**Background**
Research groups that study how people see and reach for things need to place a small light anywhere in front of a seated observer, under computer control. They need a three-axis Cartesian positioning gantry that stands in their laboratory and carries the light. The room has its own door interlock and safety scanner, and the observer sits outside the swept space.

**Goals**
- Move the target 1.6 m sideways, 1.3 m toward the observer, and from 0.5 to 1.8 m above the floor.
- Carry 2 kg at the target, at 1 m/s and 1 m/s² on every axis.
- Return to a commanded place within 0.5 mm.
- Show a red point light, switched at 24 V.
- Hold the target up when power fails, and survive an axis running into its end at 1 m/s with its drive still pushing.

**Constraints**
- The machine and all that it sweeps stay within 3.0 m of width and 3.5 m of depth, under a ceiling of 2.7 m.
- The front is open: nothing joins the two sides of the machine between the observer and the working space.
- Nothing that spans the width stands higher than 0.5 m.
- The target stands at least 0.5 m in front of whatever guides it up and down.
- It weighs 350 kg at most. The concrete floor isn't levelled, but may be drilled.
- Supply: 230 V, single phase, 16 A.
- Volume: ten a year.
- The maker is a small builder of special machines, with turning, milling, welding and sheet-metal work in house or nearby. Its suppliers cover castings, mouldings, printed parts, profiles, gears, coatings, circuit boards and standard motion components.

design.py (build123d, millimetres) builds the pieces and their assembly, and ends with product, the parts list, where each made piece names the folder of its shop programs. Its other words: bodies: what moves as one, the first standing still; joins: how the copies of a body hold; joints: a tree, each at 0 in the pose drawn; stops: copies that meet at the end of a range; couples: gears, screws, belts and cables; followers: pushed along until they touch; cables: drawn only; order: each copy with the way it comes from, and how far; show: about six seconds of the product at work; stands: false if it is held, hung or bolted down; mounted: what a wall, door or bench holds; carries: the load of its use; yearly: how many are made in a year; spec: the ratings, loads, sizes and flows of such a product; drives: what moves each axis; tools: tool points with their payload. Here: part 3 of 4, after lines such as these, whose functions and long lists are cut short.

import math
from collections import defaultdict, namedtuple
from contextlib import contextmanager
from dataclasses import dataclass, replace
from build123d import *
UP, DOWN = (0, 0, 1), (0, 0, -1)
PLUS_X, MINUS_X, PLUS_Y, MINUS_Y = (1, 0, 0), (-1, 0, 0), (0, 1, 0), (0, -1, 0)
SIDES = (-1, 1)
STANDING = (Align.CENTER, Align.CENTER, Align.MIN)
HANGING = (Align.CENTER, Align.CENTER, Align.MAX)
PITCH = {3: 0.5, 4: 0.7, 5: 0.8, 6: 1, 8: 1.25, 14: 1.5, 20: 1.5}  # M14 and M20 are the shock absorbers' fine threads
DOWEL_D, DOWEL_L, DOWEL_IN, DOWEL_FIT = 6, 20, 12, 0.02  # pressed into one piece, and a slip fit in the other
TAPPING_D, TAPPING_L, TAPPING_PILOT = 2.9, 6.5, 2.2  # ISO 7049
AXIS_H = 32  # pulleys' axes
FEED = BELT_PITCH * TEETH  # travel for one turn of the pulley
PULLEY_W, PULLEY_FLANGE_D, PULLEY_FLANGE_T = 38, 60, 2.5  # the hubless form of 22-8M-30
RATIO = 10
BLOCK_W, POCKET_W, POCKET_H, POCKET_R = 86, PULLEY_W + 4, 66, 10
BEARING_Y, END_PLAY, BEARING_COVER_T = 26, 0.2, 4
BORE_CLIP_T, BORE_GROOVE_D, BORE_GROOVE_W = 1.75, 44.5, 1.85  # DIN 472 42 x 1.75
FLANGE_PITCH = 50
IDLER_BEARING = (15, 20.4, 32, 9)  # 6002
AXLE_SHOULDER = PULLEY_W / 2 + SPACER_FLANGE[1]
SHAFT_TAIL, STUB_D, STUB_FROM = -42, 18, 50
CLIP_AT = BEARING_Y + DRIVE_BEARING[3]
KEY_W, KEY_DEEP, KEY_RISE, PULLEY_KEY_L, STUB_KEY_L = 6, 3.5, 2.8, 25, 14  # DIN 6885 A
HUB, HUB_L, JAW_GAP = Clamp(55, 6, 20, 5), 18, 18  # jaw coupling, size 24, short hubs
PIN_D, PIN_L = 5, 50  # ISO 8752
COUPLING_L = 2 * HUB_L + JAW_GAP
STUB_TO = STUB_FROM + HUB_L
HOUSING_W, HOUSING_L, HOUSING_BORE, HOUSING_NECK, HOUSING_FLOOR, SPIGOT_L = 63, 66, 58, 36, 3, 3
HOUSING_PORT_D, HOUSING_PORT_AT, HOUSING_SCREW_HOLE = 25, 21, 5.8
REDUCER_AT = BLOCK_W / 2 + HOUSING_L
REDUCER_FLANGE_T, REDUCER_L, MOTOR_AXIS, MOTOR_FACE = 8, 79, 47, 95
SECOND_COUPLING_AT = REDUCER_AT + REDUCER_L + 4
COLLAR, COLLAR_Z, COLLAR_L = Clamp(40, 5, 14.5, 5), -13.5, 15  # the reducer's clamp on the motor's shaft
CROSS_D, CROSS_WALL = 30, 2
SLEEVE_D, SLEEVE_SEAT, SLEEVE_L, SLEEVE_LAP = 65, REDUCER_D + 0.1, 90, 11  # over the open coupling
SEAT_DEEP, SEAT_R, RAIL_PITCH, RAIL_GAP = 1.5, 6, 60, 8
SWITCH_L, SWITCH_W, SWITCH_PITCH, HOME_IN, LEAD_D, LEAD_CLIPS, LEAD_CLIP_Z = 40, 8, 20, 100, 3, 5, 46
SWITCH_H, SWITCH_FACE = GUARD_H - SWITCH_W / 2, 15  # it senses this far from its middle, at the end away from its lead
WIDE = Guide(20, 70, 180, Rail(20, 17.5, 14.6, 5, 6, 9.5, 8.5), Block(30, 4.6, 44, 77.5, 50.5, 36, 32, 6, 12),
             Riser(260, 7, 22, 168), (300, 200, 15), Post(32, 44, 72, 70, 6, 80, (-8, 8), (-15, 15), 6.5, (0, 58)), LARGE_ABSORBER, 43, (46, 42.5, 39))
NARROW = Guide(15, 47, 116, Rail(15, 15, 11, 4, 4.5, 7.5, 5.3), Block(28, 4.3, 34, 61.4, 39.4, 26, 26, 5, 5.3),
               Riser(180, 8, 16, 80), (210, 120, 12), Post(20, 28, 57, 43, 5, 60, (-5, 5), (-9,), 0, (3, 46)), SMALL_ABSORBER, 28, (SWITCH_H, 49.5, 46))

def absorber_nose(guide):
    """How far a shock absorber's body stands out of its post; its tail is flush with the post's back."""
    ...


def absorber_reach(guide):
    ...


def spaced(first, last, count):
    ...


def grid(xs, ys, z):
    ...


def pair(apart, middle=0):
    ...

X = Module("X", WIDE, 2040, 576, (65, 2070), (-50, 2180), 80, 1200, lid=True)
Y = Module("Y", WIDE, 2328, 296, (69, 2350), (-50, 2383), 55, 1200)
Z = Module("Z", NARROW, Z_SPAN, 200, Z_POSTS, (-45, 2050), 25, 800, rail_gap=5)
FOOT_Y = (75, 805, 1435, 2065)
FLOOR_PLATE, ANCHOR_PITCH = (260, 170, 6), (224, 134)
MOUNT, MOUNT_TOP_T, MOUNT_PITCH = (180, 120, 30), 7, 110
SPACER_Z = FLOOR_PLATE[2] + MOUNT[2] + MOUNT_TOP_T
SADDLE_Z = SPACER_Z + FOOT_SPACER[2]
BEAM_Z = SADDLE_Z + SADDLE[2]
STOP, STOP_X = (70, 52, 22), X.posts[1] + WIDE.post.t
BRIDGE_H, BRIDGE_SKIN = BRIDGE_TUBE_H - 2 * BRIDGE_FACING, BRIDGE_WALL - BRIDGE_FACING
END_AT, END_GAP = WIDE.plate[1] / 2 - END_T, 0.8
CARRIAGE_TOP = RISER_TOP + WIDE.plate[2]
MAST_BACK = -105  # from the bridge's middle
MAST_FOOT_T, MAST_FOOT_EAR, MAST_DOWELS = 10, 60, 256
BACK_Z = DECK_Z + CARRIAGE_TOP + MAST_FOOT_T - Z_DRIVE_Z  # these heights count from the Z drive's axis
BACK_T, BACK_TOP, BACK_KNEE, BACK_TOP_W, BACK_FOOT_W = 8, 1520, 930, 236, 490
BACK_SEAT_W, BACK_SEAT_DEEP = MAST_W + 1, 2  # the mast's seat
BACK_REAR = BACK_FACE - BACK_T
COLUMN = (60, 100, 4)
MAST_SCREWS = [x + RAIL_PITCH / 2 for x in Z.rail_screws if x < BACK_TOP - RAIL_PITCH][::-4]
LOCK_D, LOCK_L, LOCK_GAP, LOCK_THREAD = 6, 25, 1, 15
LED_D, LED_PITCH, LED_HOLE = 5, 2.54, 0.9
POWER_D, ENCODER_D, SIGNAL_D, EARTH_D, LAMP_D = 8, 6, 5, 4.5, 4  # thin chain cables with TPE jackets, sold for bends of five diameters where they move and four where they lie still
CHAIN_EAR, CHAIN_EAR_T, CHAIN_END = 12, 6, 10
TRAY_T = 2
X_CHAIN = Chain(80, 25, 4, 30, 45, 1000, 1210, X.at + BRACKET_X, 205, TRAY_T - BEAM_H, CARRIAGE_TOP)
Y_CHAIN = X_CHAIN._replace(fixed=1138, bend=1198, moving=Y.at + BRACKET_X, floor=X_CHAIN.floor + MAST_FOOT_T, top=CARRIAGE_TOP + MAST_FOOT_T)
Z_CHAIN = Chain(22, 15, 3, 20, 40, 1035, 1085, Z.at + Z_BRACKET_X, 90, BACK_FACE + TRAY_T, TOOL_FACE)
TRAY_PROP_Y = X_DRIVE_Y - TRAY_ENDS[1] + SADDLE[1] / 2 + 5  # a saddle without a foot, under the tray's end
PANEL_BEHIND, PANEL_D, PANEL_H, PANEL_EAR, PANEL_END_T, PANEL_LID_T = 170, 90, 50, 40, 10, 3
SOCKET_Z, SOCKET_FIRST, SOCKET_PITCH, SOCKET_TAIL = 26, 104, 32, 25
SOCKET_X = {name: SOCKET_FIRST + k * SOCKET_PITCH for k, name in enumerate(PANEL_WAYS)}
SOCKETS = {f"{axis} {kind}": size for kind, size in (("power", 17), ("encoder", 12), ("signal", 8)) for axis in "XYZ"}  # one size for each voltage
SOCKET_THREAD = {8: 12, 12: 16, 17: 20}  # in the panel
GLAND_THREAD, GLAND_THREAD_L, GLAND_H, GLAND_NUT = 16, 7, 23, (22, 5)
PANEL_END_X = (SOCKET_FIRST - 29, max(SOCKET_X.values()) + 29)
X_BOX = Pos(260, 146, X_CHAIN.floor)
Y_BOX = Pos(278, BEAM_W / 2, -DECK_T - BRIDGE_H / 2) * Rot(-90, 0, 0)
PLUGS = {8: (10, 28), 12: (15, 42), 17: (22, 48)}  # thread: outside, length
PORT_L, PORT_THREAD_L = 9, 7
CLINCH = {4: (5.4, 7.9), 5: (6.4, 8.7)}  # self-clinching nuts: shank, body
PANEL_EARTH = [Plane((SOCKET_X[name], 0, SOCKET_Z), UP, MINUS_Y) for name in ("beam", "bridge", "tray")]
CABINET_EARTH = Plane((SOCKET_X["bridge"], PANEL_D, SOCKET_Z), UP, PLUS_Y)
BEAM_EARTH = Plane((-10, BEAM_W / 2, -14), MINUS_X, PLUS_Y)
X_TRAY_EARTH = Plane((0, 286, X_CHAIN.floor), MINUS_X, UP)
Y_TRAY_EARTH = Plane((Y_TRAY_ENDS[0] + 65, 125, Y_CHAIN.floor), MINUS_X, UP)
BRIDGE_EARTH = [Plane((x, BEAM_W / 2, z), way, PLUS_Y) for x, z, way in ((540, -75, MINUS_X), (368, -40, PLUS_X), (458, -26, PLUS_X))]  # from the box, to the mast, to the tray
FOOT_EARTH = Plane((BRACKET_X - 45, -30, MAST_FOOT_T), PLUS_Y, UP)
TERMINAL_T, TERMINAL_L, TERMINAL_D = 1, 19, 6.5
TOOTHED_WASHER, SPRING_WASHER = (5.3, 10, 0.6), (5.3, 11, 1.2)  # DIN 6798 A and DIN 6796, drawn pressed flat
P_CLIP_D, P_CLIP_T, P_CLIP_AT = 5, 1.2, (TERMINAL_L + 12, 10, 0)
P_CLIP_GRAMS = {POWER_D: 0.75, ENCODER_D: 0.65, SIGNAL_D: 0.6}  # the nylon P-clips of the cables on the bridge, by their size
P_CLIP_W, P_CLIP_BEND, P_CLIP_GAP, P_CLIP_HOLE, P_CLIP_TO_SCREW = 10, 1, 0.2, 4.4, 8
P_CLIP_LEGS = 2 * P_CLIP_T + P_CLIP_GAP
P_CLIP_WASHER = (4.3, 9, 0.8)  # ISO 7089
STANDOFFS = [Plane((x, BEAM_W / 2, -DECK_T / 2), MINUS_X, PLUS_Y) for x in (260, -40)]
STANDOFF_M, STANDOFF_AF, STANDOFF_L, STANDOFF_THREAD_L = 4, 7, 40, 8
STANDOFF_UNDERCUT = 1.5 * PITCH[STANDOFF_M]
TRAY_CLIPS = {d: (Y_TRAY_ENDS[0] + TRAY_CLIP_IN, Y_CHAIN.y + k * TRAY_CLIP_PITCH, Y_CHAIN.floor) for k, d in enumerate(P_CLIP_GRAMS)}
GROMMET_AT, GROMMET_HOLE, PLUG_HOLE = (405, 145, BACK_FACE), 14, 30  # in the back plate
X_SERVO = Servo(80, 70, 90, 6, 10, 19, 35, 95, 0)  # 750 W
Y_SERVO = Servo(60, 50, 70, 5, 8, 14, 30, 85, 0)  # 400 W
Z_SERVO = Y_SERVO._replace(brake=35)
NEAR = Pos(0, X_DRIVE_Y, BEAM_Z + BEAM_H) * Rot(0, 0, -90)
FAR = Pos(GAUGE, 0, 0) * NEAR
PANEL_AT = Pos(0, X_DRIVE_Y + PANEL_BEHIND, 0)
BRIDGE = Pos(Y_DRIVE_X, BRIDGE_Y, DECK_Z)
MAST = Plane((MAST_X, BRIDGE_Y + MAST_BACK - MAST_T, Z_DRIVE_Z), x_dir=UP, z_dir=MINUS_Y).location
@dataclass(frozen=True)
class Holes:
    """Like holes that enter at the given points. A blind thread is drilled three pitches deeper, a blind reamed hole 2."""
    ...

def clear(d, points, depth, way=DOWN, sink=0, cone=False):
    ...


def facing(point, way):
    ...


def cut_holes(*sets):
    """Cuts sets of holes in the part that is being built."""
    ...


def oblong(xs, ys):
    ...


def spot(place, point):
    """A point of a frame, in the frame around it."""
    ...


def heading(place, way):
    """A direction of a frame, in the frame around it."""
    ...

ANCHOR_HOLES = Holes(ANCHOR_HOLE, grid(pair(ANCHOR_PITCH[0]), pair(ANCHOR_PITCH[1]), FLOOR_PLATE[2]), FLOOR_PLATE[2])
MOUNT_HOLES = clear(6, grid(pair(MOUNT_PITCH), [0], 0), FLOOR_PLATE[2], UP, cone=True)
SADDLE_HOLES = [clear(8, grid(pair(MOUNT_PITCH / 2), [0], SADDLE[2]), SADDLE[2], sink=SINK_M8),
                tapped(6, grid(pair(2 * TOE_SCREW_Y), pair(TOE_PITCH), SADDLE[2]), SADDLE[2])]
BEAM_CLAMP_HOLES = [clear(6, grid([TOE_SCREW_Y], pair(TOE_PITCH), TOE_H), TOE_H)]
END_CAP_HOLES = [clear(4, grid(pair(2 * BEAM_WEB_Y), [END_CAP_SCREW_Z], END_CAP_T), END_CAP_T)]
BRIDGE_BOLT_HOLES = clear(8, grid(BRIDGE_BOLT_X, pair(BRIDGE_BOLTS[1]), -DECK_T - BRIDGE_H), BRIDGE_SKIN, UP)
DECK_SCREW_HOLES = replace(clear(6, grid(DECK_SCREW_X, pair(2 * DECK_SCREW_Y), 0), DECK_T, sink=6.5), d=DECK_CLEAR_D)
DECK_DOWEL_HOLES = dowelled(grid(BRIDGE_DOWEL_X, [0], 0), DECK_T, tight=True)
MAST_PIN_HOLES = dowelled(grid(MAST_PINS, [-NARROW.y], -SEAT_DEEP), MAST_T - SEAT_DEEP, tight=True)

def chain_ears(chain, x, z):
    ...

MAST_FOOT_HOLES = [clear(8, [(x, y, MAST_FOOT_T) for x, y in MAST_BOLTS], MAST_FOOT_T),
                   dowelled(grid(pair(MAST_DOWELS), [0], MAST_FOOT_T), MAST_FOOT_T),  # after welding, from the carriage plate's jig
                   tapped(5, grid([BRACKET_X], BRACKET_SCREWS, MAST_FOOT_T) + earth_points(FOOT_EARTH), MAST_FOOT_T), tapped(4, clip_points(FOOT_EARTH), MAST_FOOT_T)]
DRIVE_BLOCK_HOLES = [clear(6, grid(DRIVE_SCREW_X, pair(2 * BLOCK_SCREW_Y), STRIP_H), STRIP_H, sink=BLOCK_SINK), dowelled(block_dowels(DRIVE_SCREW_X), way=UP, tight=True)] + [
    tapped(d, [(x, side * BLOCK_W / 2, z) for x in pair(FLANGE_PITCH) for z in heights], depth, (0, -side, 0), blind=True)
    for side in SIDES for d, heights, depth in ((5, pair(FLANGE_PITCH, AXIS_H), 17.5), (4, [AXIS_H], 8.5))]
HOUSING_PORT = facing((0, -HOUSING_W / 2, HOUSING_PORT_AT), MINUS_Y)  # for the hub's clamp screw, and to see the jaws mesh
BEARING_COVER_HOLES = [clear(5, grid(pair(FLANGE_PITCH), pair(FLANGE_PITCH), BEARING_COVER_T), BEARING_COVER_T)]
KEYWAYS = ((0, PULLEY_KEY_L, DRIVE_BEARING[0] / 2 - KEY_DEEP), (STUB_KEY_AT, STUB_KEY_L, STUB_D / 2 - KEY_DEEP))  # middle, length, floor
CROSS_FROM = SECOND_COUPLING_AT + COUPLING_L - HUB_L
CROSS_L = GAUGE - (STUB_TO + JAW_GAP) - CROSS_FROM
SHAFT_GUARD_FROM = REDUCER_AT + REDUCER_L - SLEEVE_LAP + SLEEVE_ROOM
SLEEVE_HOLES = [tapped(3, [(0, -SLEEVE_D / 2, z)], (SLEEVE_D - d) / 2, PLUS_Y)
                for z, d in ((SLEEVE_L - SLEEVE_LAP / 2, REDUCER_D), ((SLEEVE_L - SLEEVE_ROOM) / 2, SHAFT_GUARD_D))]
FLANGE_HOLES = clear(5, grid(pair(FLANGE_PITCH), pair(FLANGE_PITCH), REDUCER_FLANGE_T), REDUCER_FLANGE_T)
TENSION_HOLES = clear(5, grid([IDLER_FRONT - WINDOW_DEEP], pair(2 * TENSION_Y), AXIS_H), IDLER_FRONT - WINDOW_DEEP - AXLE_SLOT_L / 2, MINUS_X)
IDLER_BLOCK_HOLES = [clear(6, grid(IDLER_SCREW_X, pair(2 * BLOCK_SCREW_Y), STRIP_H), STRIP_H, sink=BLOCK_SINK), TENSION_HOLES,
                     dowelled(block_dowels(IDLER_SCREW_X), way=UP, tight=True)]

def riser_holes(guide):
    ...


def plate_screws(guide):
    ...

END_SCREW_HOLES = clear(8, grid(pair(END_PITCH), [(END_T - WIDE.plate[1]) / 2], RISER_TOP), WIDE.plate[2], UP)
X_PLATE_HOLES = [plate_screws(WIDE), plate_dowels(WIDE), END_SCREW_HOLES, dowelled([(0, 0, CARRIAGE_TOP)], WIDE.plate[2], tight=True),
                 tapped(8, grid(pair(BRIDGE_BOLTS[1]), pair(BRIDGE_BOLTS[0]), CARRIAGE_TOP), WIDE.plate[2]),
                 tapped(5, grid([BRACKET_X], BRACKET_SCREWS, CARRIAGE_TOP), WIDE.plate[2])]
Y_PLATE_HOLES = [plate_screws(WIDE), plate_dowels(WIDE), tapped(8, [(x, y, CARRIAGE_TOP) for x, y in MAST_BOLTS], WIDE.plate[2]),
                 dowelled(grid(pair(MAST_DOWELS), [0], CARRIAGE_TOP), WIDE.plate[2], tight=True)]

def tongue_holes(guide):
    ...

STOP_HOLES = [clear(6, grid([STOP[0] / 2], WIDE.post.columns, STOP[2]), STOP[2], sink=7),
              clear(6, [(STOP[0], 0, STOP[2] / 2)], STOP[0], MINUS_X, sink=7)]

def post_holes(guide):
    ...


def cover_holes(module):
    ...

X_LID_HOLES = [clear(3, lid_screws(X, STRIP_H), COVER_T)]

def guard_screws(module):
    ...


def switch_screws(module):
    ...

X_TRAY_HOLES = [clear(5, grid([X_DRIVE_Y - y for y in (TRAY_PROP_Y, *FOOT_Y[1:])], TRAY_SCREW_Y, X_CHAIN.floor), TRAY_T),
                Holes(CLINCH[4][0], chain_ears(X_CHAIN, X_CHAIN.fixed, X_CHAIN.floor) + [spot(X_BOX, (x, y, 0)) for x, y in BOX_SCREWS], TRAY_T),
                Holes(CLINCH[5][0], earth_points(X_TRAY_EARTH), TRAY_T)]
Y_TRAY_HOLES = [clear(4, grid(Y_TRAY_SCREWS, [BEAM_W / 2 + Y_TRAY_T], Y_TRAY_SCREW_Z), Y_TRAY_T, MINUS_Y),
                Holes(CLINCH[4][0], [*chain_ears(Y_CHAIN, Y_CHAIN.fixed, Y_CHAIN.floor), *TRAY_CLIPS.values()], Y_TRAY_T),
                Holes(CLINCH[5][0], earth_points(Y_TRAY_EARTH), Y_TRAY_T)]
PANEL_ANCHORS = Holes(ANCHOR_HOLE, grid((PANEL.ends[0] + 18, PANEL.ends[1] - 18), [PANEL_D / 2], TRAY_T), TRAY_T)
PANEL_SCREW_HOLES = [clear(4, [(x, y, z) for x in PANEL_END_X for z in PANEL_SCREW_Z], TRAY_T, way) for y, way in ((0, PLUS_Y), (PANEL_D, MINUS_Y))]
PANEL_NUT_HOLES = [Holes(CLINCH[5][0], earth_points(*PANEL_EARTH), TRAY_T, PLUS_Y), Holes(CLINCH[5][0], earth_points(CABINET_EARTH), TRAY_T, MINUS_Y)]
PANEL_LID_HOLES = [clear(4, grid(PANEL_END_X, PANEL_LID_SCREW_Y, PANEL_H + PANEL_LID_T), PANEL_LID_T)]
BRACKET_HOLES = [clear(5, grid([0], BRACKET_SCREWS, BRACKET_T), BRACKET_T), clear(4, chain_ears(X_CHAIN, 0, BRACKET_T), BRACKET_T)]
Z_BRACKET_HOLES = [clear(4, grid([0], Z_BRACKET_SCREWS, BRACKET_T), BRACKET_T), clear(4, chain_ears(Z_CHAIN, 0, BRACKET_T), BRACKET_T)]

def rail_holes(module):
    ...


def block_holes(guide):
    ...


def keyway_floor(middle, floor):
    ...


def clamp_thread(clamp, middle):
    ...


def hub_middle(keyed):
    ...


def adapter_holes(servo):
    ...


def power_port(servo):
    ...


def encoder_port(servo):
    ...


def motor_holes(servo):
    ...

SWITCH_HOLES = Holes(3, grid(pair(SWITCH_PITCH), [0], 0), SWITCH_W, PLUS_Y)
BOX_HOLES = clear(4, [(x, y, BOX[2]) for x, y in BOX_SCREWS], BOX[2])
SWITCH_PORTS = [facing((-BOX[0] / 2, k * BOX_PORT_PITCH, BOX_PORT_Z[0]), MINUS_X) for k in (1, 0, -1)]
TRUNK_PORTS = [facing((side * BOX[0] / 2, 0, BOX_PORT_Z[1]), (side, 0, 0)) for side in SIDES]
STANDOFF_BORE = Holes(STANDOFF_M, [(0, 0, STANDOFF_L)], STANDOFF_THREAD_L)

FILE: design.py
def chain_inserts(chain):
    return Holes(4, chain_ears(chain._replace(y=0), 0, 0), 2 * CHAIN_EAR_T)


def chain_feet(chain):
    return clear(4, chain_ears(chain, chain.fixed, chain.floor + CHAIN_EAR_T), CHAIN_EAR_T)


def make_chain(chain):
    """A cable carrier: two side bands, notched at each link, with crossbars inside and outside, and ears at its fixed end."""
    # The links, which roll on as the moving end travels, are drawn as one
    low = chain.floor + chain.h / 2
    high = low + 2 * chain.r
    in_bend = round(math.pi * chain.r / chain.pitch)

    def links(shift):
        """Places along the middle line, with y pointing out of the loop."""
        runs = [Pos(chain.bend - (k + shift) * chain.pitch, z) * Rot(0, 0, turn) for end, z, turn in ((chain.fixed, low, 180), (chain.moving, high, 0))
                for k in range(int((chain.bend - end - CHAIN_END) // chain.pitch))]
        return runs + [Pos(chain.bend, low + chain.r) * Rot(0, 0, -180 * (k + shift) / in_bend) * Pos(0, chain.r) for k in range(0 if shift else 1, in_bend)]

    with BuildSketch() as band:
        with Locations((chain.bend, low + chain.r)):
            Circle(chain.r + chain.h / 2)
            Circle(chain.r - chain.h / 2, mode=Mode.SUBTRACT)
            Rectangle(2 * chain.r, 4 * chain.r, align=(Align.MAX, Align.CENTER), mode=Mode.SUBTRACT)
        for end, z in ((chain.fixed, low), (chain.moving, high)):
            Polygon(*oblong((end - CHAIN_END, chain.bend), pair(chain.h, z)), align=None)
        with Locations(*links(0)):
            Polygon((0, -chain.h / 5), (1.5, chain.h / 2 + 1), (-1.5, chain.h / 2 + 1), align=None, mode=Mode.SUBTRACT)
    with BuildSketch() as bars:
        with Locations(*links(0.5)):
            with GridLocations(0, chain.h - 4, 1, 2):
                Rectangle(0.55 * chain.pitch, 2.5)
    with BuildPart() as carrier:
        for side in SIDES:
            extrude(Plane.XZ.offset(side * chain.w / 2) * band.sketch, amount=chain.wall, dir=(0, side, 0))
        extrude(Plane.XZ.offset(chain.w / 2 - chain.wall) * bars.sketch, amount=chain.w - 2 * chain.wall, dir=PLUS_Y)
        ears = pair(chain.w + CHAIN_EAR - chain.wall)
        with Locations(*grid([chain.fixed], ears, chain.floor)):
            Box(2 * CHAIN_END, CHAIN_EAR + chain.wall, CHAIN_EAR_T, align=STANDING)
        cut_holes(chain_feet(chain._replace(y=0)))
    return carrier.part


def make_chain_end(chain):
    """The moving end's bracket, astride the last link."""
    deep = chain.top - chain.floor - 2 * chain.r
    with BuildPart() as end:
        Box(2 * CHAIN_END, chain.w + 2 * CHAIN_EAR, deep, align=HANGING)
        with Locations((0, 0, -deep)):
            Box(2 * CHAIN_END, chain.w + 0.1, chain.h + 0.05, align=STANDING, mode=Mode.SUBTRACT)
        cut_holes(chain_inserts(chain))
    return end.part


def make_tube_plug(width, depth, wall, hole=0):
    # The ribs that grip the tube are drawn as one smooth shank
    with BuildPart() as cap:
        Box(width, depth, 4, align=STANDING)
        chamfer(cap.faces().sort_by(Axis.Z)[-1].edges(), 1.5)
        Box(width - 2 * wall + 0.08, depth - 2 * wall + 0.08, 15, align=HANGING)
        Box(width - 2 * wall - 5, depth - 2 * wall - 5, 15, align=HANGING, mode=Mode.SUBTRACT)
        if hole:
            Hole(hole / 2)
    return cap.part


def make_led():
    with BuildPart() as led:
        Cylinder(LED_D / 2, 8.6, align=STANDING)
        fillet(led.faces().sort_by(Axis.Z)[-1].edges(), 2.4)
        Cylinder(2.9, 1, align=STANDING)
        with GridLocations(LED_PITCH, 0, 2, 1):
            Box(0.5, 0.5, 4, align=HANGING)
    return led.part


# ================================================================ The pieces' list
PIECES = {}
ALUMINIUM, EXTRUDED, SHEET_ALUMINIUM = "aluminium 6061-T6", "aluminium 6063-T6", "aluminium 5052-H32"
BRIGHT, BLACK = "anodised aluminium", "black anodised"


def made(material, finish, *names):
    for name in names:
        PIECES[name] = {"folder": name.lower().replace(" ", "_"), "material": material, "finish": finish}


def bought(name, sold_as, material, finish, grams, **words):
    PIECES[name] = {"bought": sold_as, "material": material, "finish": finish, "grams": round(grams, 1), **words}


def female(holes, skip=0):
    ends = [[tuple(Vector(point) + Vector(holes.way) * depth) for depth in (skip, holes.depth)] for point in holes.points]
    return [{"male": False, "d": holes.d, "pitch": PITCH[holes.d], "from": start, "to": end} for start, end in ends]


def port_thread(size, port, male=True, length=PORT_L, pitch=1):
    return {"male": male, "d": size, "pitch": pitch, "from": spot(port, (0, 0, 0)), "to": spot(port, (0, 0, length))}


made("mild steel S235", "#6d6f72 paint", "Floor plate")
made(ALUMINIUM, BLACK, "Foot spacer", "Saddle", "Tray saddle", "Deck", "Drive block", "Bearing cover", "Coupling housing", "Coupling sleeve", "Guard flange", "Buffer post 20")
made(EXTRUDED, BRIGHT, "Floor beam")
made(EXTRUDED, BLACK, "Shaft guard")
made(ALUMINIUM, BRIGHT, "Beam clamp", "Stop block", "Bridge beam", "Bridge end", "Mast", "Edge rib", "Riser 20", "Riser 15", "Buffer post 15",
     "X carriage plate", "Y carriage plate", "Z carriage plate", "Belt clamp", "Shelf", "Gusset", "Arm", "Target head")
made(ALUMINIUM, "#6a6860 anodised", "Idler block")
PIECES["Top idler block"] = {**PIECES["Idler block"], "finish": BRIGHT}
made(SHEET_ALUMINIUM, BRIGHT, "End cap", "Z cover", "Target plate")
made(ALUMINIUM, "#26262a paint", "Mast foot", "Back plate", "Column")
made(SHEET_ALUMINIUM, "#3a3833 paint", "X cover", "X lid", "Y cover", "X guard", "Y guard", "Z guard")
made(SHEET_ALUMINIUM, "black paint", "Chain trough", "Y tray")
made("steel C45", "blackened steel", "Drive shaft", "Idler axle")
made("free-cutting steel 11SMnPb30", "blackened steel", "Drive spacer", "Idler spacer")
made("mild steel S235", "black paint", "Cross shaft")
made("mild steel S235", "zinc steel", "Belt tongue 20", "Belt tongue 15", "Chain bracket", "Z chain bracket", "Panel end")
made("steel DC01", "#85868c paint", "X tray")
made("steel DC01", "zinc steel", "Socket panel", "Panel lid")
made("FR4", "green", "Target board")

MOUNT_SOLD = "wedge levelling mount 180 x 120, bolt-on, 20 kN"
bought("Mount base", MOUNT_SOLD, "cast iron", "#35363a paint", 3000, threads=female(Holes(6, MOUNT_HOLES.points, 14, UP)))
bought("Mount top", MOUNT_SOLD, "cast iron", "#1f5a22 paint", 1300, threads=female(Holes(8, grid(pair(MOUNT_PITCH / 2), [0], MOUNT_TOP_T), 20)))
for name in ("Floor anchor", "Panel anchor"):
    bought(name, "concrete screw anchor 10, hexagon flange head", "steel", "zinc steel", 20)
for module in (X, Y, Z):
    size = module.guide.size
    sold_as = f"profile rail and carriages {size}, standard, {module.rail_length} long, {17.8 if size == 20 else 11.4} kN"
    bought(f"{module.axis} rail", sold_as, "bearing steel", "ground steel", module.rail_length * (2.21 if size == 20 else 1.45))
    bought(f"{module.axis} runner block", sold_as, "bearing steel", "ground steel", 300 if size == 20 else 180, threads=female(block_holes(module.guide)))
    bought(f"{module.axis} belt", f"timing belt round-tooth 8 mm, 30 wide, steel cords, open, {2 * module.span + FEED} long", "rubber", "black rubber",
           0.15 * (2 * module.span + FEED), flexible=True)
for guide in (WIDE, NARROW):
    absorber, (case, rod, nut) = guide.absorber, guide.absorber.names
    d, pitch, grams = absorber.d, PITCH[absorber.d], (130, 15, 10) if guide is WIDE else (60, 10, 4)
    sold_as = f"hydraulic shock absorber M{d} x {pitch}, stroke {absorber.stroke}, {absorber.joules} J, self-compensating, with cap"
    bought(case, sold_as, "steel", "blackened steel", grams[0], threads=[port_thread(d, Pos(0, 0, -guide.post.t), length=absorber.length, pitch=pitch)])
    bought(rod, sold_as, "steel", "bright steel", grams[1])
    bought(nut, f"lock nut M{d} x {pitch}", "steel", "blackened steel", grams[2], threads=[port_thread(d, Pos(), False, absorber.nut[1], pitch)])
for name, number in (("Drive", 6004), ("Idler", 6002)):
    PIECES[f"{name} bearing inner"] = PIECES[f"{name} bearing outer"] = {"bought": f"BEARING {number}"}
bought("Drive pulley", f"timing pulley HTD 8M, 22 teeth, 30 mm belt, no hub, {PULLEY_W} wide, bore 20 F7, keyway", "steel", "blackened steel", 550)
bought("Idler pulley", f"timing pulley HTD 8M, 22 teeth, 30 mm belt, no hub, {PULLEY_W} wide, bored for two 6002", "aluminium", "aluminium", 160)
bought("Circlip", "shaft circlip DIN 471 20 x 1.2, groove 19 x 1.3", "spring steel", "blackened spring steel", 1.3)
bought("Bore circlip", "bore circlip DIN 472 42 x 1.75, groove 44.5 x 1.85", "spring steel", "blackened spring steel", 5.4)
bought("Spring pin", f"slotted spring pin ISO 8752 {PIN_D} x {PIN_L}, heavy duty, 17.54 kN", "spring steel", "blackened spring steel", 4.7)
bought("Hole plug", f"rubber blanking plug for a hole of {HOUSING_PORT_D}", "rubber EPDM", "black rubber", 2.5)
for name, length in (("Pulley key", PULLEY_KEY_L), ("Hub key", STUB_KEY_L)):
    bought(name, f"parallel key DIN6885 A 6 x 6 x {length}, steel C45", "steel C45", "bright steel", 0.27 * length)
bought("Arm cap", "ribbed tube end plug 40 x 40, with a cable hole", "LDPE", "grey plastic", 10)
bought("Column cap", "ribbed tube end plug 100 x 60", "LDPE", "black plastic", 30)
bought("Lock screw", f"hexagon socket set screw M{LOCK_D} x {LOCK_L}, with brass tip and nylon patch", "steel", "blackened steel", 4,
       threads=[port_thread(LOCK_D, Pos(), length=-LOCK_L, pitch=PITCH[LOCK_D])])
bought("Keyed hub", f"jaw coupling clamp hub {HUB.d}, bore {STUB_D}, keyway", "aluminium", "aluminium", 125, threads=female(clamp_thread(HUB, hub_middle(True)), skip=0.75))
bought("Tube hub", f"jaw coupling clamp hub {HUB.d}, bore {CROSS_D}, cross-drilled {PIN_D}", "aluminium", "aluminium", 100, threads=female(clamp_thread(HUB, hub_middle(False)), skip=0.75))
bought("Spider", f"jaw coupling spider {HUB.d}, 98 shore A, 60 N m, 120 N m peak", "TPU", "red plastic", 22)
for axis, servo, sold_as, grams in (("X", X_SERVO, "AC servo motor 230 V 750 W, 2.39 N m, thermal protector, absolute encoder", 2700),
                                    ("Y", Y_SERVO, "AC servo motor 230 V 400 W, 1.27 N m, thermal protector, absolute encoder", 1400),
                                    ("Z", Z_SERVO, "AC servo motor 230 V 400 W, 1.27 N m, thermal protector, absolute encoder, 24 V spring brake", 1400)):
    bought(f"{axis} motor stator", sold_as, "aluminium", "black paint", 0.68 * grams, threads=[port_thread(17, power_port(servo))])
    bought(f"{axis} motor rotor", sold_as, "steel", "bright steel", 0.26 * grams)
    bought(f"{axis} motor encoder", sold_as, "aluminium", "black paint", 0.06 * grams, threads=[port_thread(12, encoder_port(servo))])
    if servo.brake:
        bought(f"{axis} motor brake", sold_as, "steel", "black paint", 450)
    sold_as = f"right-angle planetary reducer 60, helical, 10:1, 40 N m, 72 N m peak, {'two outputs' if axis == 'X' else 'one output'}, for a {servo.w} flange"
    bought(f"Reducer case {servo.w}", sold_as, "aluminium", "aluminium", 18 * servo.w, threads=female(adapter_holes(servo)))
    bought(f"Reducer output {servo.w}", sold_as, "steel", "bright steel", 380)
    bought(f"Reducer input {servo.w}", sold_as, "steel", "bright steel", 320, threads=female(clamp_thread(COLLAR, Pos(0, 0, COLLAR_Z)), skip=0.75))
bought("Proximity switch", "inductive proximity switch 8 x 8 x 40, 24 V PNP, normally closed, 3 mm", "brass", "nickel", 20, threads=female(SWITCH_HOLES))
bought("Junction box", "sensor junction box, three M8 switch ports, two six-pole M8 trunk ports wired through, 24 V 2 A", "PBT-GF30", "#e8e6d8 plastic", 90,
       threads=[port_thread(8, port) for port in SWITCH_PORTS + TRUNK_PORTS])
bought("Grommet", f"rubber grommet, hole {GROMMET_HOLE}, bore 8, for a panel of {BACK_T}", "rubber EPDM", "black rubber", 2)
bought("Cable gland", f"nylon cable gland M{GLAND_THREAD} x 1.5 with strain relief, for cables of 4.5 to 10", "PA6", "grey plastic", 7, threads=[port_thread(GLAND_THREAD, Pos(), length=-GLAND_THREAD_L, pitch=1.5)])
bought("Gland nut", f"lock nut M{GLAND_THREAD} x 1.5, nylon", "PA6", "grey plastic", 1.3, threads=[port_thread(GLAND_THREAD, Pos(), False, GLAND_NUT[1], 1.5)])
bought("Toothed washer", "serrated lock washer DIN 6798 A 5.3", "stainless steel", "stainless steel", 0.3)
bought("Spring washer", "conical spring washer DIN 6796 5", "stainless steel", "stainless steel", 0.7)
bought("P-clip", f"screw-down nylon P-clip for a wire of {P_CLIP_D}, with a hole for M4", "PA6", "black plastic", 0.7)
for d, grams in P_CLIP_GRAMS.items():
    bought(f"P-clip {d}", f"nylon P-clip {d} mm, {P_CLIP_W} wide, M4, black", "PA6", "black plastic", grams)
PIECES["Washer M4"] = {"bought": "ISO7089 M4"}
bought("Standoff", f"male-female hexagon standoff M{STANDOFF_M} x {STANDOFF_L} + {STANDOFF_THREAD_L}, {STANDOFF_AF} across flats, brass", "brass", "nickel", 14.4,
       threads=[port_thread(STANDOFF_M, Pos(0, 0, -STANDOFF_UNDERCUT), length=STANDOFF_UNDERCUT - STANDOFF_THREAD_L, pitch=PITCH[STANDOFF_M]), *female(STANDOFF_BORE)])
bought("Earth terminal", "insulated crimp ring terminal M5, 4 mm2", "copper", "tin", 3)
bought("Lead clip", "self-adhesive cable clip for a 3 lead", "PA6", "black plastic", 0.6)
bought("Port cap", "screw cap for an unused M8 port", "PA6", "black plastic", 0.5, threads=[port_thread(8, Pos(), False, PORT_THREAD_L)])
for size, rating in ((8, "30 V, 1.5 A"), (12, "30 V, 2 A"), (17, "630 V, 14 A")):
    bought(f"Plug M{size}", f"keyed moulded cable plug M{size}, {rating}", "PA6", "black plastic", size ** 2 / 6, threads=[port_thread(size, Pos(), False, PORT_THREAD_L)])
    bought(f"Socket M{size}", f"keyed bulkhead connector M{size}, {rating}", "brass", "nickel", 2 * size, threads=[port_thread(SOCKET_THREAD[size], Pos(), length=-12, pitch=1.5)])
    bought(f"Socket nut M{size}", f"lock nut M{SOCKET_THREAD[size]} x 1.5", "brass", "nickel", size / 4, threads=[port_thread(SOCKET_THREAD[size], Pos(), False, 3, 1.5)])
for axis, chain in (("X", X_CHAIN), ("Y", Y_CHAIN), ("Z", Z_CHAIN)):
    length = round(2 * chain.bend - chain.fixed - chain.moving + math.pi * chain.r)
    sold_as = f"cable carrier chain {chain.w} x {chain.h}, R{chain.r}, {length} long, with end brackets"
    bought(f"{axis} cable chain", sold_as, "PA6", "black plastic", length * chain.w / 130)
    bought(f"{axis} chain end", sold_as, "PA6", "black plastic", chain.w / 2.5, threads=female(chain_inserts(chain)))
bought("Target LED", "LED 5", "PC", "red", 0.3)
PIECES.update({f"Clinch nut M{d}": {"bought": f"CLINCH M{d}"} for d in CLINCH})
PIECES["Dowel"] = {"bought": f"ISO2338 {DOWEL_D}x{DOWEL_L}"}
PIECES["Tapping screw"] = {"bought": f"TAPPING {TAPPING_D}x{TAPPING_L}", "finish": "zinc steel"}

# ================================================================ Where each copy goes, in the order of assembly
PLACES, BODIES, JOINS, ORDER = defaultdict(list), defaultdict(list, frame=[]), [], []
JOINTS, STOPS, COUPLES, FOLLOWERS, DRIVES, CABLES = [], [], [], [], [], []
benches = [ORDER]
STANDARDS = {"Cap": "ISO4762", "Button": "ISO7380", "Countersunk": "ISO10642", "Set": "ISO4026"}
# The earth screws have lock washers, and the Z lock screw a nylon patch; every other screw in metal goes in with medium thread-locker, which isn't drawn


def new(piece, body, place):
    PLACES[piece].append(place)
    BODIES[body].append(f"{piece}-{len(PLACES[piece])}")
    return BODIES[body][-1]


def step(names, way=None, travel=0, **words):
    benches[-1].append({"put": names, **({"from": way, "travel": travel} if way else {}), **words})
    return names


def fit(piece, body, place, way=None, travel=60, **words):
    """One copy, which comes from the given side of its own frame."""
    return step([new(piece, body, place)], way and heading(place, way), travel, **words)[0]


def screws(kind, d, length, body, places, holes, travel=0, **words):
    """A screw in each of the holes of the pieces that lie at the places."""
    piece = f"{kind} screw M{d}x{length}"
    PIECES[piece] = {"bought": f"{STANDARDS[kind]} M{d}x{length}"}
    out, sunk = tuple(-v for v in holes.way), holes.sink[1] if holes.sink else 0
    names = [new(piece, body, place * facing(point, out) * Pos(0, 0, -sunk)) for place in places for point in holes.points]
    return step(names, heading(places[0], out), travel or length + sunk + 1, **words)


def clinch_nuts(d, body, place, holes, sheet):
    """Pressed into the far side of the sheet."""
    names = [new(f"Clinch nut M{d}", body, place * facing(point, holes.way) * Pos(0, 0, holes.depth)) for point in holes.points]
    for name in step(names, heading(place, holes.way), 40):
        join(name, sheet, "press")


def dowels(body, place, holes, piece, far_side=False):
    """Pressed into the piece; they stand out where its holes enter, or on its far side."""
    out, face = (holes.way, holes.depth) if far_side else (tuple(-v for v in holes.way), 0)
    names = [new("Dowel", body, place * facing(point, out) * Pos(0, 0, face - DOWEL_IN)) for point in holes.points]
    for name in step(names, heading(place, out), 30):
        join(name, piece, "press")


def fit_earth(body, place, seat, clipped=False):
    """A ring terminal between lock washers, under a screw of its own on a spot left bare; on what moves, a clip takes the wire's pull.
    Gives the frame in which the wire leaves."""
    seat, height = place * seat.location, 0
    for piece, t in (("Toothed washer", TOOTHED_WASHER[2]), ("Earth terminal", TERMINAL_T), ("Spring washer", SPRING_WASHER[2])):
        fit(piece, body, seat * Pos(0, 0, height), UP, 10)
        height += t
    screws("Button", 5, 10, body, [seat], Holes(5, [(0, 0, height)], height))
    if clipped:
        fit("P-clip", body, seat * Pos(P_CLIP_AT), UP, 15)
        screws("Button", 4, 10, body, [seat * Pos(P_CLIP_AT)], Holes(4, [(0, 0, 2 * P_CLIP_T)], 2 * P_CLIP_T))
    return seat * facing((TERMINAL_L, 0, TOOTHED_WASHER[2] + TERMINAL_D / 2 + 0.1), PLUS_X)


def fit_clip(d, body, place, way=UP):
    """Its screw hole lies at the place's origin. Gives the frame of its loop, with x along the cable."""
    under_loop = place * Pos(0, -d / 2 - P_CLIP_TO_SCREW, 0)
    fit(f"P-clip {d}", body, under_loop * Rot(0, 0, 90), way, 25)
    return under_loop * Pos(0, 0, d / 2 + P_CLIP_T)


def screw_clips(body, seat, count):
    """A washer and a screw through the legs of one clip, or of two."""
    grip = count * P_CLIP_LEGS + P_CLIP_WASHER[2]
    fit("Washer M4", body, seat * Pos(0, 0, count * P_CLIP_LEGS), UP, 10)
    screws("Button", 4, 12, body, [seat], Holes(4, [(0, 0, grip)], grip))


def fit_standoff_clips(tip):
    """The power cable's clip lies on the standoff's tip with its loop turned back, and the encoder cable's on top of it."""
    between, over = tip * Pos(0, 0, P_CLIP_LEGS), Rot(0, 180, 0)
    loops = {POWER_D: fit_clip(POWER_D, "bridge", between * over, DOWN) * over, ENCODER_D: fit_clip(ENCODER_D, "bridge", between)}
    screw_clips("bridge", tip, len(loops))
    return loops


def fit_tray_clip(d, seat):
    loop = fit_clip(d, "bridge", seat)
    screw_clips("bridge", seat, 1)
    return loop


@contextmanager
def aside(name, way, travel):
    """What is put inside is built on the bench, and then goes in as one."""
    benches.append([])
    yield
    steps = benches.pop()
    benches[-1] += [{"group": name, "steps": steps}, {"put": [f"@{name}"], "from": way, "travel": travel}]


def join(first, second, how):
    JOINS.append([first, second, how])


def hinge(name, on, place):
    JOINTS.append({"name": name, "type": "hinge", "on": on, "moves": name, "at": spot(place, (0, 0, 0)), "axis": heading(place, UP)})


def pulley_frame(place, x=0, side=1):
    """On a pulley's axis, with z toward the given side of the module."""
    return place * Plane((x, 0, AXIS_H), x_dir=(side, 0, 0), z_dir=(0, side, 0)).location


def fit_bearing(kind, inner_body, outer_body, place):
    return step([new(f"{kind} bearing inner", inner_body, place), new(f"{kind} bearing outer", outer_body, place)], heading(place, UP), 60)


def clamp_screw(clamp, length, body, middle):
    screws("Cap", clamp.screw, length, body, [middle], Holes(clamp.screw, [(clamp.x, clamp.seat, 0)], 0, MINUS_Y), travel=60)


def fit_hub(body, place, shaft, keyed=True):
    hub = fit("Keyed hub" if keyed else "Tube hub", body, place, UP, 70)
    if not keyed:
        pin = fit("Spring pin", body, place * facing((0, 0, HUB_L / 2), MINUS_Y), UP)
        join(pin, hub, "press")
    clamp_screw(HUB, 20, body, place * hub_middle(keyed))
    join(hub, shaft, "clamp")


def first_hub(frame, z):
    return frame * Pos(0, 0, z) * Rot(0, 0, 180)


def second_hub(frame, z):
    return frame * Pos(0, 0, z + COUPLING_L) * Rot(0, 180, 0)


def fit_plug(size, body, port, travel=12):
    """Gives the frame in which the cable leaves the plug."""
    place = port * Pos(0, 0, PORT_L - PORT_THREAD_L)
    fit(f"Plug M{size}", body, place, UP, travel)
    return place * Pos(0, 0, PLUGS[size][1])


def lay_feet(name, place, with_tray):
    """Their mounts level the floor rail."""
    feet = [Pos(place.position.X, y, 0) for y in FOOT_Y]
    for k, foot in enumerate(feet):
        mount = foot * Pos(0, 0, FLOOR_PLATE[2])
        with aside(f"{name} foot {k + 1}", UP, 60):
            fit("Floor plate", "frame", foot)
            step([new("Mount base", "frame", mount), new("Mount top", "frame", mount * Pos(0, 0, MOUNT[2]))], UP, 30)
            screws("Countersunk", 6, 16, "frame", [foot], MOUNT_HOLES)
    step([new("Floor anchor", "frame", foot * Pos(point)) for foot in feet for point in ANCHOR_HOLES.points], UP, 70)
    step([new("Foot spacer", "frame", foot * Pos(0, 0, SPACER_Z)) for foot in feet], UP, 40)
    saddles = [foot * Pos(0, 0, SADDLE_Z) for foot in feet]
    step([new("Tray saddle" if with_tray and k else "Saddle", "frame", saddle) for k, saddle in enumerate(saddles)], UP, 40)
    screws("Cap", 8, 50, "frame", saddles, SADDLE_HOLES[0])


def clamp_floor_beam(place, saddles):
    """The far rail's clamps are tightened last, as the bridge is run along."""
    for turn in (0, 180):
        clamps = [Pos(place.position.X, y, BEAM_Z) * Rot(0, 0, turn) for y in saddles]
        step([new("Beam clamp", "frame", clamp) for clamp in clamps], heading(clamps[0], PLUS_X), 200)
        screws("Cap", 6, 25, "frame", clamps, BEAM_CLAMP_HOLES[0])
    for end, side in zip(X.ends, SIDES):
        cap = place * Plane((end, 0, 0), x_dir=(0, side, 0), z_dir=(side, 0, 0)).location
        fit("End cap", "frame", cap, UP, 30)
        screws("Button", 4, 12, "frame", [cap], END_CAP_HOLES[0])


def fit_drive_block(name, place, body, turning, side=1):
    """Gives the pulley. The shaft's stub, with housing, hub and spider, points to the given side."""
    frame = pulley_frame(place, side=side)
    tail, housing = frame * Rot(180, 0, 0), frame * Pos(0, 0, BLOCK_W / 2)

    def press_bearing(end):
        inner, _ = fit_bearing("Drive", turning, body, end * Pos(0, 0, BEARING_Y))
        join(inner, shaft, "press")
        join(fit("Circlip", turning, end * Pos(0, 0, CLIP_AT), UP, 40), shaft, "snap")

    with aside(f"{name} drive block", heading(place, UP), 80):
        block = fit("Drive block", body, place)
        dowels(body, place, DRIVE_BLOCK_HOLES[1], block)
        join(fit("Bore circlip", body, frame * Pos(0, 0, BEARING_Y - BORE_CLIP_T), UP, 30), block, "snap")
        pulley = fit("Drive pulley", turning, frame, PLUS_Y, 80)
        with aside(f"{name} keyed shaft", heading(frame, UP), 100):
            shaft = fit("Drive shaft", turning, frame)
            join(fit("Pulley key", turning, frame * keyway_floor(*KEYWAYS[0][::2]), UP, 15), shaft, "press")
            press_bearing(frame)
            join(fit("Hub key", turning, frame * keyway_floor(*KEYWAYS[1][::2]), UP, 30), shaft, "press")
        fit("Coupling housing", body, housing, UP, 40)
        screws("Button", 4, 10, body, [housing], Holes(4, grid(pair(FLANGE_PITCH), [0], HOUSING_FLOOR), HOUSING_FLOOR), travel=80)
        fit("Drive spacer", turning, tail * Pos(0, 0, PULLEY_W / 2), UP)
        press_bearing(tail)
        cover = tail * Pos(0, 0, BLOCK_W / 2)
        fit("Bearing cover", body, cover, UP, 15)
        screws("Button", 5, 12, body, [cover], BEARING_COVER_HOLES[0])
        fit_hub(turning, first_hub(frame, STUB_FROM), shaft)
        fit("Spider", turning, frame * Pos(0, 0, STUB_TO), UP)
    screws("Cap", 6, 60, body, [place], DRIVE_BLOCK_HOLES[0])
    return pulley


def close_housing(body, frame, flange):
    """Screws the flange to the coupling housing that was fitted last, and plugs its port."""
    for k in (0, 1):
        screws("Cap", 5, 90, body, [flange], replace(FLANGE_HOLES, points=FLANGE_HOLES.points[k::2]), travel=220)
    join(fit("Hole plug", body, frame * Pos(0, 0, BLOCK_W / 2) * HOUSING_PORT, UP, 20), f"Coupling housing-{len(PLACES['Coupling housing'])}", "press")

def fit_motor(axis, place, body, servo, rated, peak):
    """Reducer and servo. Gives the frames in which the power and encoder cables leave their plugs."""
    twin, frame, turning, spinning = axis == "X", pulley_frame(place), f"{axis} pulley", f"{axis} rotor"
    flange = frame * Pos(0, 0, REDUCER_AT)
    case = flange * Rot(0, 0, 180 if twin else 0)
    motor = case * Plane((MOTOR_FACE, 0, MOTOR_AXIS), x_dir=UP, z_dir=PLUS_X).location
    housing = motor * Rot(0, 0, -90 if axis == "Z" else 0)  # the Z motor's plugs look back through the plate
    with aside(f"{axis} geared motor", heading(frame, UP), 220):
        _, output, sleeve = step([new(f"Reducer case {servo.w}", body, case), new(f"Reducer output {servo.w}", turning, flange),
                                  new(f"Reducer input {servo.w}", spinning, motor)])
        still = ["stator", "encoder", "brake"][:3 if servo.brake else 2]
        rotor, stator, *_ = step([new(f"{axis} motor rotor", spinning, motor), *[new(f"{axis} motor {part}", body, housing) for part in still]], heading(motor, UP), 50)
        screws("Cap", servo.screw, 20, body, [motor], motor_holes(servo))
        clamp_screw(COLLAR, 16, spinning, motor * Pos(0, 0, COLLAR_Z))
        join(sleeve, rotor, "clamp")
        fit_hub(turning, second_hub(frame, STUB_FROM), output)
        if twin:
            fit_hub(turning, first_hub(frame, SECOND_COUPLING_AT), output)
            fit("Spider", turning, frame * Pos(0, 0, SECOND_COUPLING_AT + HUB_L), UP, 30)
    close_housing(body, frame, case)
    hinge(turning, body, frame)
    hinge(spinning, body, motor)
    COUPLES.append({"follows": spinning, "drive": turning, "ratio": RATIO, "between": [sleeve, output], "unit": True})
    DRIVES.append({"joint": axis, "by": [stator, rotor], "rated": rated, "peak": peak, "speed": 1000, "brake": bool(servo.brake)})
    return fit_plug(17, body, housing * power_port(servo), 60), fit_plug(12, body, housing * encoder_port(servo), 60)


def fit_idler_block(name, module, place, body):
    block, frame, turning = place * Pos(module.span, 0, 0), pulley_frame(place, module.span), f"{name} idler"
    with aside(f"{name} idler block", heading(place, UP), 80):
        dowels(body, block, IDLER_BLOCK_HOLES[2], fit("Top idler block" if module is Z else "Idler block", body, block))
        with aside(f"{name} idler wheel", heading(place, DOWN), 80):
            pulley = fit("Idler pulley", turning, frame)
            for end in (frame, frame * Rot(180, 0, 0)):
                _, outer = fit_bearing("Idler", body, turning, end * Pos(0, 0, PULLEY_W / 2 - IDLER_BEARING[3]))
                join(outer, pulley, "press")
                fit("Idler spacer", body, end * facing((0, 0, AXLE_SHOULDER), DOWN), DOWN, 30)
        fit("Idler axle", body, frame, UP, 100)
        screws("Cap", 5, 50, body, [block], TENSION_HOLES)
    screws("Cap", 6, 60, body, [block], IDLER_BLOCK_HOLES[0])
    hinge(turning, body, frame)
    return pulley


def fit_guide(module, place, body, carriage, side):
    """A rail with its two runner blocks and their riser; gives the riser."""
    guide, up = module.guide, heading(place, UP)
    rail = place * Pos(0, side * guide.y, -SEAT_DEEP)
    riser = place * Pos(module.at, side * guide.y, 0) * Rot(0, 0, 0 if side > 0 else 180)  # lip outward
    middles, holes = pair(guide.spread, module.at), rail_holes(module)
    runners = [rail * Pos(x, 0, 0) * Rot(0, 0, turn) for x, turn in zip(middles, (180, 0))]  # nipples outward
    _, *blocks = step([new(f"{module.axis} rail", body, rail), *[new(f"{module.axis} runner block", carriage, at) for at in runners]], up, 90)
    hidden = [point for point in holes.points if min(abs(point[0] - x) for x in middles) < (guide.block.length + guide.rail.head) / 2 + guide.block.nipple]
    screws("Cap", guide.rail.screw, 16, body, [rail], replace(holes, points=[point for point in holes.points if point not in hidden]))
    screws("Cap", guide.rail.screw, 16, body, [rail], replace(holes, points=hidden), aside={block: heading(place, (2 * guide.spread, 0, 0)) for block in blocks})
    name = fit(f"Riser {guide.size}", carriage, riser, UP)
    screws("Cap", guide.rail.screw, 12, carriage, [riser], riser_holes(guide)[0])
    if side == (1 if place is FAR else -1):
        dowels(carriage, riser, riser_holes(guide)[3], name)
    return name


def fit_absorber(guide, body, seat, riser, detour):
    """Gives its rod, which the riser pushes in. The detour leads out through the side of the riser's notch."""
    def way_in(travel):
        return {"path": [heading(seat, (0, 0, travel)), *detour]} if detour else {"way": heading(seat, UP), "travel": travel}

    name, pieces, stroke = f"absorber {len(FOLLOWERS) + 1}", guide.absorber.names, guide.absorber.stroke
    case, rod = step([new(pieces[0], body, seat), new(pieces[1], name, seat)], **way_in(guide.post.t + 1))
    step([new(pieces[2], body, seat)], **way_in(absorber_reach(guide) + 1))
    JOINTS.append({"name": name, "type": "slide", "on": body, "moves": name, "at": spot(seat, (0, 0, absorber_nose(guide))), "axis": heading(seat, UP), "range": [-stroke, 0]})
    STOPS.extend({"joint": name, "at": end, "between": [rod, case]} for end in (-stroke, 0))
    FOLLOWERS.append({"joint": name, "between": [rod, riser], "toward": 1})
    return rod


def fit_module(name, module, place, body, carriage, pulley):
    """Idler, guides, belt, switches, covers and buffers. Gives a riser and the two buffers that it meets."""
    guide, axis, middle = module.guide, module.axis, place * Pos(module.at, 0, 0)
    idler = fit_idler_block(name, module, place, body)
    riser = fit_guide(module, place, body, carriage, 1)
    with aside(f"{name} guard", heading(place, UP), 90):
        guard = fit(f"{axis} guard", body, place)
        if place is not FAR:  # the cross shaft ties the far rail to the near one's switches
            step([new("Proximity switch", body, place * Pos(x, guide.half, SWITCH_H)) for x in module.switches], heading(place, PLUS_Y), 20)
            screws("Button", 3, 8, body, [place], switch_screws(module))
            for x in spaced(module.switches[1] + HOME_IN, module.switches[2] - HOME_IN, LEAD_CLIPS):
                join(fit("Lead clip", body, place * Pos(x, guide.half, LEAD_CLIP_Z), PLUS_Y, 20), guard, "glue")
    screws("Button", 3, 8, body, [place], guard_screws(module))
    belt = fit(f"{axis} belt", body, place * Pos(0, 0, AXIS_H), in_place="threaded")
    fit(f"Belt tongue {guide.size}", carriage, middle, UP, 30)
    screws("Cap", 5, 30 if guide is WIDE else 25, carriage, [middle * Pos(0, guide.y, 0)], riser_holes(guide)[2])
    clamp = fit("Belt clamp", carriage, middle, path=[heading(place, (0, 0, -7)), heading(place, (0, -150, 0))])
    screws("Button", 3, 12, carriage, [middle], tongue_holes(guide)[1])
    halves = [place, place * Pos(module.cover_pitch, 0, 0)]
    for half in halves:
        fit(f"{axis} cover", body, half, MINUS_Y, 160)
    screws("Button", 3, 8, body, halves, cover_holes(module)[0])
    if module.lid:
        step([new("X lid", body, half) for half in halves], heading(place, UP), 20)
        step([new("Tapping screw", body, half * Pos(point)) for half in halves for point in X_LID_HOLES[0].points], heading(place, UP), 20)
    risers, buffers = (fit_guide(module, place, body, carriage, -1), riser), []
    for face, end in zip(module.posts, SIDES):
        # A Z post is pushed against its end block while its screws are tightened
        posts = [place * Pos(face + end * guide.post.t / 2, side * guide.post.y, 0) * Rot(0, 0, 0 if side > 0 else 180) for side in SIDES]
        step([new(f"Buffer post {guide.size}", body, post) for post in posts], heading(place, UP), 90)
        screws("Cap", guide.post.screw, guide.post.screw_l, body, posts, post_holes(guide)[0])
        for side, striker in zip(SIDES, risers):
            seat = place * facing((face, side * (guide.post.y + guide.post.seat[0]), guide.post.seat[1]), (-end, 0, 0))
            detour = [heading(place, move) for move in ((0, side * 40, 0), (0, 0, 90))] if module is Z else []
            buffer = fit_absorber(guide, body, seat, striker, detour)
        buffers.append(buffer)
    COUPLES.append({"follows": f"{name} idler", "drive": f"{axis} pulley", "between": [idler, pulley], "belt": belt})
    return riser, buffers, belt, clamp


def add_axis(module, place, body, carriage, pulley, riser, buffers, belt, clamp):
    travel = [limit - module.at for limit in module.limits]
    JOINTS.append({"name": module.axis, "type": "slide", "on": body, "moves": carriage, "range": travel,
                   "at": spot(place, (module.at, module.guide.y, module.guide.rail.h)), "axis": heading(place, PLUS_X)})
    STOPS.extend({"joint": module.axis, "at": end, "between": [riser, buffer]} for end, buffer in zip(travel, buffers))
    COUPLES.insert(0, {"follows": f"{module.axis} pulley", "drive": module.axis, "ratio": 360 / FEED, "between": [pulley, clamp], "belt": belt})


def fit_junction_box(body, place, trunks):
    """Gives the cable ends of the three switch plugs, and of the plugs in the given trunk ports."""
    fit("Junction box", body, place, UP, 40)
    screws("Cap", 4, 40, body, [place], BOX_HOLES)
    for k in {0, 1} - set(trunks):
        fit("Port cap", body, place * TRUNK_PORTS[k] * Pos(0, 0, PORT_L - PORT_THREAD_L), UP, 12)
    return [fit_plug(8, body, place * port) for port in SWITCH_PORTS], [fit_plug(8, body, place * TRUNK_PORTS[k]) for k in trunks]


def fit_chain(axis, chain, place, body, carriage):
    bracket, middle = place * Pos(chain.moving, 0, chain.top), Pos(0, chain.y, 0)
    # The chain is laid in link by link, and its cables are tied to both end brackets. Only the moving end travels here
    step([new(f"{axis} cable chain", body, place * middle), new(f"{axis} chain end", carriage, bracket * middle)], in_place="threaded")
    screws("Button", 4, 12, body, [place], chain_feet(chain))
    fit("Z chain bracket" if axis == "Z" else "Chain bracket", carriage, bracket, UP, 20)
    screws("Button", 4 if axis == "Z" else 5, 12, carriage, [bracket], (Z_BRACKET_HOLES if axis == "Z" else BRACKET_HOLES)[0])
    screws("Button", 4, 16, carriage, [bracket], (Z_BRACKET_HOLES if axis == "Z" else BRACKET_HOLES)[1])


# ---------------------------------------------------------------- X: floor rails, connection box, tray, drive and cross shaft
lay_feet("near", NEAR, with_tray=True)
lay_feet("far", FAR, with_tray=False)
with aside("connection box", UP, 60):
    panel = fit("Socket panel", "frame", PANEL_AT)
    for holes in PANEL_NUT_HOLES:
        clinch_nuts(5, "frame", PANEL_AT, holes, panel)
    for name, size in SOCKETS.items():
        for piece, nut, y, out in ((f"Socket M{size}", f"Socket nut M{size}", PANEL_D, PLUS_Y), ("Cable gland", "Gland nut", 0, MINUS_Y)):
            wall = PANEL_AT * facing((SOCKET_X[name], y, SOCKET_Z), out)
            fit(piece, "frame", wall, UP, 40)
            fit(nut, "frame", wall * Pos(0, 0, -TRAY_T) * Rot(180, 0, 0), path=[heading(wall, (0, 0, -35)), (0, 0, 60)])
    ends = [PANEL_AT * Plane((x, 0, 0), x_dir=PLUS_Y, z_dir=PLUS_X).location for x in PANEL_END_X]
    step([new("Panel end", "frame", end) for end in ends], UP, 60)
    for holes in PANEL_SCREW_HOLES:
        screws("Button", 4, 8, "frame", [PANEL_AT], holes)
    earth_to_beam, earth_to_bridge, earth_to_tray = [fit_earth("frame", PANEL_AT, seat) for seat in PANEL_EARTH]
    fit_earth("frame", PANEL_AT, CABINET_EARTH)
step([new("Panel anchor", "frame", PANEL_AT * Pos(point)) for point in PANEL_ANCHORS.points], UP, 70)
fit("Panel lid", "frame", PANEL_AT, UP, 30)
screws("Button", 4, 10, "frame", [PANEL_AT], PANEL_LID_HOLES[0])
fit("Floor beam", "frame", NEAR, UP)
fit("Tray saddle", "frame", Pos(0, TRAY_PROP_Y, SADDLE_Z), DOWN, 40)
clamp_floor_beam(NEAR, (*FOOT_Y, TRAY_PROP_Y))
beam_earth = fit_earth("frame", NEAR, BEAM_EARTH)
with aside("tray", UP, 60):
    tray = fit("X tray", "frame", NEAR)
    for d, holes in zip(CLINCH, X_TRAY_HOLES[1:]):
        clinch_nuts(d, "frame", NEAR, holes, tray)
screws("Button", 5, 12, "frame", [NEAR], X_TRAY_HOLES[0])
x_tray_earth = fit_earth("frame", NEAR, X_TRAY_EARTH)
x_leads, (x_trunk,) = fit_junction_box("frame", NEAR * X_BOX, [0])
near_pulley = fit_drive_block("near", NEAR, "frame", "X pulley")
x_power, x_encoder = fit_motor("X", NEAR, "frame", X_SERVO, rated=750, peak=1400)
NEAR_AXIS, FAR_AXIS = pulley_frame(NEAR), pulley_frame(FAR, side=-1)
SLEEVE = NEAR_AXIS * Pos(0, 0, REDUCER_AT + REDUCER_L - SLEEVE_LAP + SLEEVE_L) * Rot(0, 180, 0)
GUARD_FLANGE = FAR_AXIS * Pos(0, 0, REDUCER_AT)
# Both X pulleys, the couplings and the cross shaft turn as one body; the shaft winds up by 0.05 of travel at 1 m/s2
with aside("cross shaft", PLUS_X, 40):
    tube = fit("Cross shaft", "X pulley", NEAR_AXIS * Pos(0, 0, CROSS_FROM))
    fit_hub("X pulley", second_hub(NEAR_AXIS, SECOND_COUPLING_AT), tube, keyed=False)
fit("Coupling sleeve", "frame", SLEEVE, DOWN, CROSS_L + SLEEVE_L)
fit("Shaft guard", "frame", NEAR_AXIS * Pos(0, 0, SHAFT_GUARD_FROM), UP, CROSS_L)
for holes, length in zip(SLEEVE_HOLES, (4, 8)):
    screws("Set", 3, length, "frame", [SLEEVE * Pos(0, holes.depth - length, 0)], holes)
fit("Guard flange", "frame", GUARD_FLANGE, DOWN, 50)
fit_hub("X pulley", second_hub(FAR_AXIS, STUB_FROM), tube, keyed=False)
with aside("far rail", PLUS_X, 250):  # slides across its saddles, onto the cross shaft's hub
    fit("Floor beam", "frame", FAR)
    far_pulley = fit_drive_block("far", FAR, "frame", "X pulley", side=-1)
close_housing("frame", FAR_AXIS, GUARD_FLANGE)
clamp_floor_beam(FAR, FOOT_Y)
add_axis(X, NEAR, "frame", "bridge", near_pulley, *fit_module("near", X, NEAR, "frame", "bridge", near_pulley))
fit_module("far", X, FAR, "frame", "bridge", far_pulley)
stop_blocks = [rail * Pos(STOP_X, side * WIDE.post.y, 0) for rail in (NEAR, FAR) for side in SIDES]
step([new("Stop block", "frame", block) for block in stop_blocks], UP, 90)
screws("Cap", 6, 25, "frame", stop_blocks, STOP_HOLES[0])
screws("Cap", 6, 80, "frame", stop_blocks, STOP_HOLES[1])

# ---------------------------------------------------------------- Y: the bridge
for name, saddle in (("near", NEAR * Pos(X.at, 0, 0)), ("far", FAR * Pos(X.at, 0, 0) * Rot(0, 0, 180))):
    with aside(f"{name} carriage plate", UP, 60):
        dowels("bridge", saddle, X_PLATE_HOLES[3], fit("X carriage plate", "bridge", saddle))
        fit("Bridge end", "bridge", saddle * Plane((0, -END_AT, CARRIAGE_TOP), x_dir=PLUS_X, z_dir=MINUS_Y).location, PLUS_Y, 30)
        screws("Cap", 8, 30, "bridge", [saddle], END_SCREW_HOLES)
    screws("Cap", 8, 20, "bridge", [saddle], plate_screws(WIDE))
# With its eight screws slack the bridge turns on its two dowels; it is squared by shifting the far rail along in its clamps
fit("Bridge beam", "bridge", BRIDGE, UP, 120)
screws("Cap", 8, 20, "bridge", [BRIDGE * Pos(0, 0, BRIDGE_SKIN)], Holes(8, BRIDGE_BOLT_HOLES.points, BRIDGE_SKIN))
fit_chain("X", X_CHAIN, NEAR, "frame", "bridge")
with aside("deck", UP, 60):
    dowels("bridge", BRIDGE, DECK_DOWEL_HOLES, fit("Deck", "bridge", BRIDGE), far_side=True)
screws("Cap", 6, 16, "bridge", [BRIDGE], DECK_SCREW_HOLES)
bridge_earth, earth_to_mast = [fit_earth("bridge", BRIDGE, seat, clipped=True) for seat in BRIDGE_EARTH[:2]]
earth_to_y_tray = fit_earth("bridge", BRIDGE, BRIDGE_EARTH[2])
with aside("bridge tray", PLUS_Y, 60):
    tray = fit("Y tray", "bridge", BRIDGE)
    for d, holes in zip(CLINCH, Y_TRAY_HOLES[1:]):
        clinch_nuts(d, "bridge", BRIDGE, holes, tray)
screws("Button", 4, 12, "bridge", [BRIDGE], Y_TRAY_HOLES[0])
y_tray_earth = fit_earth("bridge", BRIDGE, Y_TRAY_EARTH)
y_leads, (y_trunk,) = fit_junction_box("bridge", BRIDGE * Y_BOX, [1])
step([new("Standoff", "bridge", BRIDGE * seat.location) for seat in STANDOFFS], PLUS_Y, 20)
y_pulley = fit_drive_block("Y", BRIDGE, "bridge", "Y pulley")
y_power, y_encoder = fit_motor("Y", BRIDGE, "bridge", Y_SERVO, rated=400, peak=1100)
add_axis(Y, BRIDGE, "bridge", "mast", y_pulley, *fit_module("Y", Y, BRIDGE, "bridge", "mast", y_pulley))
inner_clips, outer_clips = [fit_standoff_clips(BRIDGE * seat.location * Pos(0, 0, STANDOFF_L)) for seat in STANDOFFS]
tray_clips = {d: fit_tray_clip(d, BRIDGE * Pos(point)) for d, point in TRAY_CLIPS.items()}

# ---------------------------------------------------------------- Z: the mast
Y_CARRIAGE = BRIDGE * Pos(Y.at, 0, 0)
MAST_FOOT = Y_CARRIAGE * Pos(0, 0, CARRIAGE_TOP)
COLUMN_AT = MAST_FOOT * Pos(0, MAST_BACK - BACK_SEAT_DEEP + BACK_T + COLUMN[1] / 2, MAST_FOOT_T)
y_plate = fit("Y carriage plate", "mast", Y_CARRIAGE, UP)
screws("Cap", 8, 20, "mast", [Y_CARRIAGE], plate_screws(WIDE))
dowels("mast", Y_CARRIAGE, Y_PLATE_HOLES[3], y_plate)
with aside("back frame", UP, 40):  # TIG fillets, stitched along the column; the beads aren't drawn
    foot = fit("Mast foot", "mast", MAST_FOOT)
    column = fit("Column", "mast", COLUMN_AT, UP)
    back = fit("Back plate", "mast", MAST, UP)
    for first, second in ((column, foot), (back, foot), (back, column)):
        join(first, second, "weld")
screws("Cap", 8, 25, "mast", [MAST_FOOT], MAST_FOOT_HOLES[0])
join(fit("Column cap", "mast", COLUMN_AT * Pos(0, 0, BACK_TOP - BACK_Z), UP, 30), column, "press")
mast_earth = fit_earth("mast", MAST_FOOT, FOOT_EARTH, clipped=True)
fit_chain("Y", Y_CHAIN, BRIDGE, "bridge", "mast")
fit("Grommet", "mast", MAST * Pos(GROMMET_AT), UP, 20)
with aside("mast", heading(MAST, UP), 60):
    dowels("mast", MAST, MAST_PIN_HOLES, fit("Mast", "mast", MAST), far_side=True)
screws("Cap", 6, 20, "mast", [MAST], Holes(6, grid(MAST_SCREWS, pair(2 * NARROW.y), BACK_REAR), BACK_T, UP))
fit("Chain trough", "mast", MAST, UP)
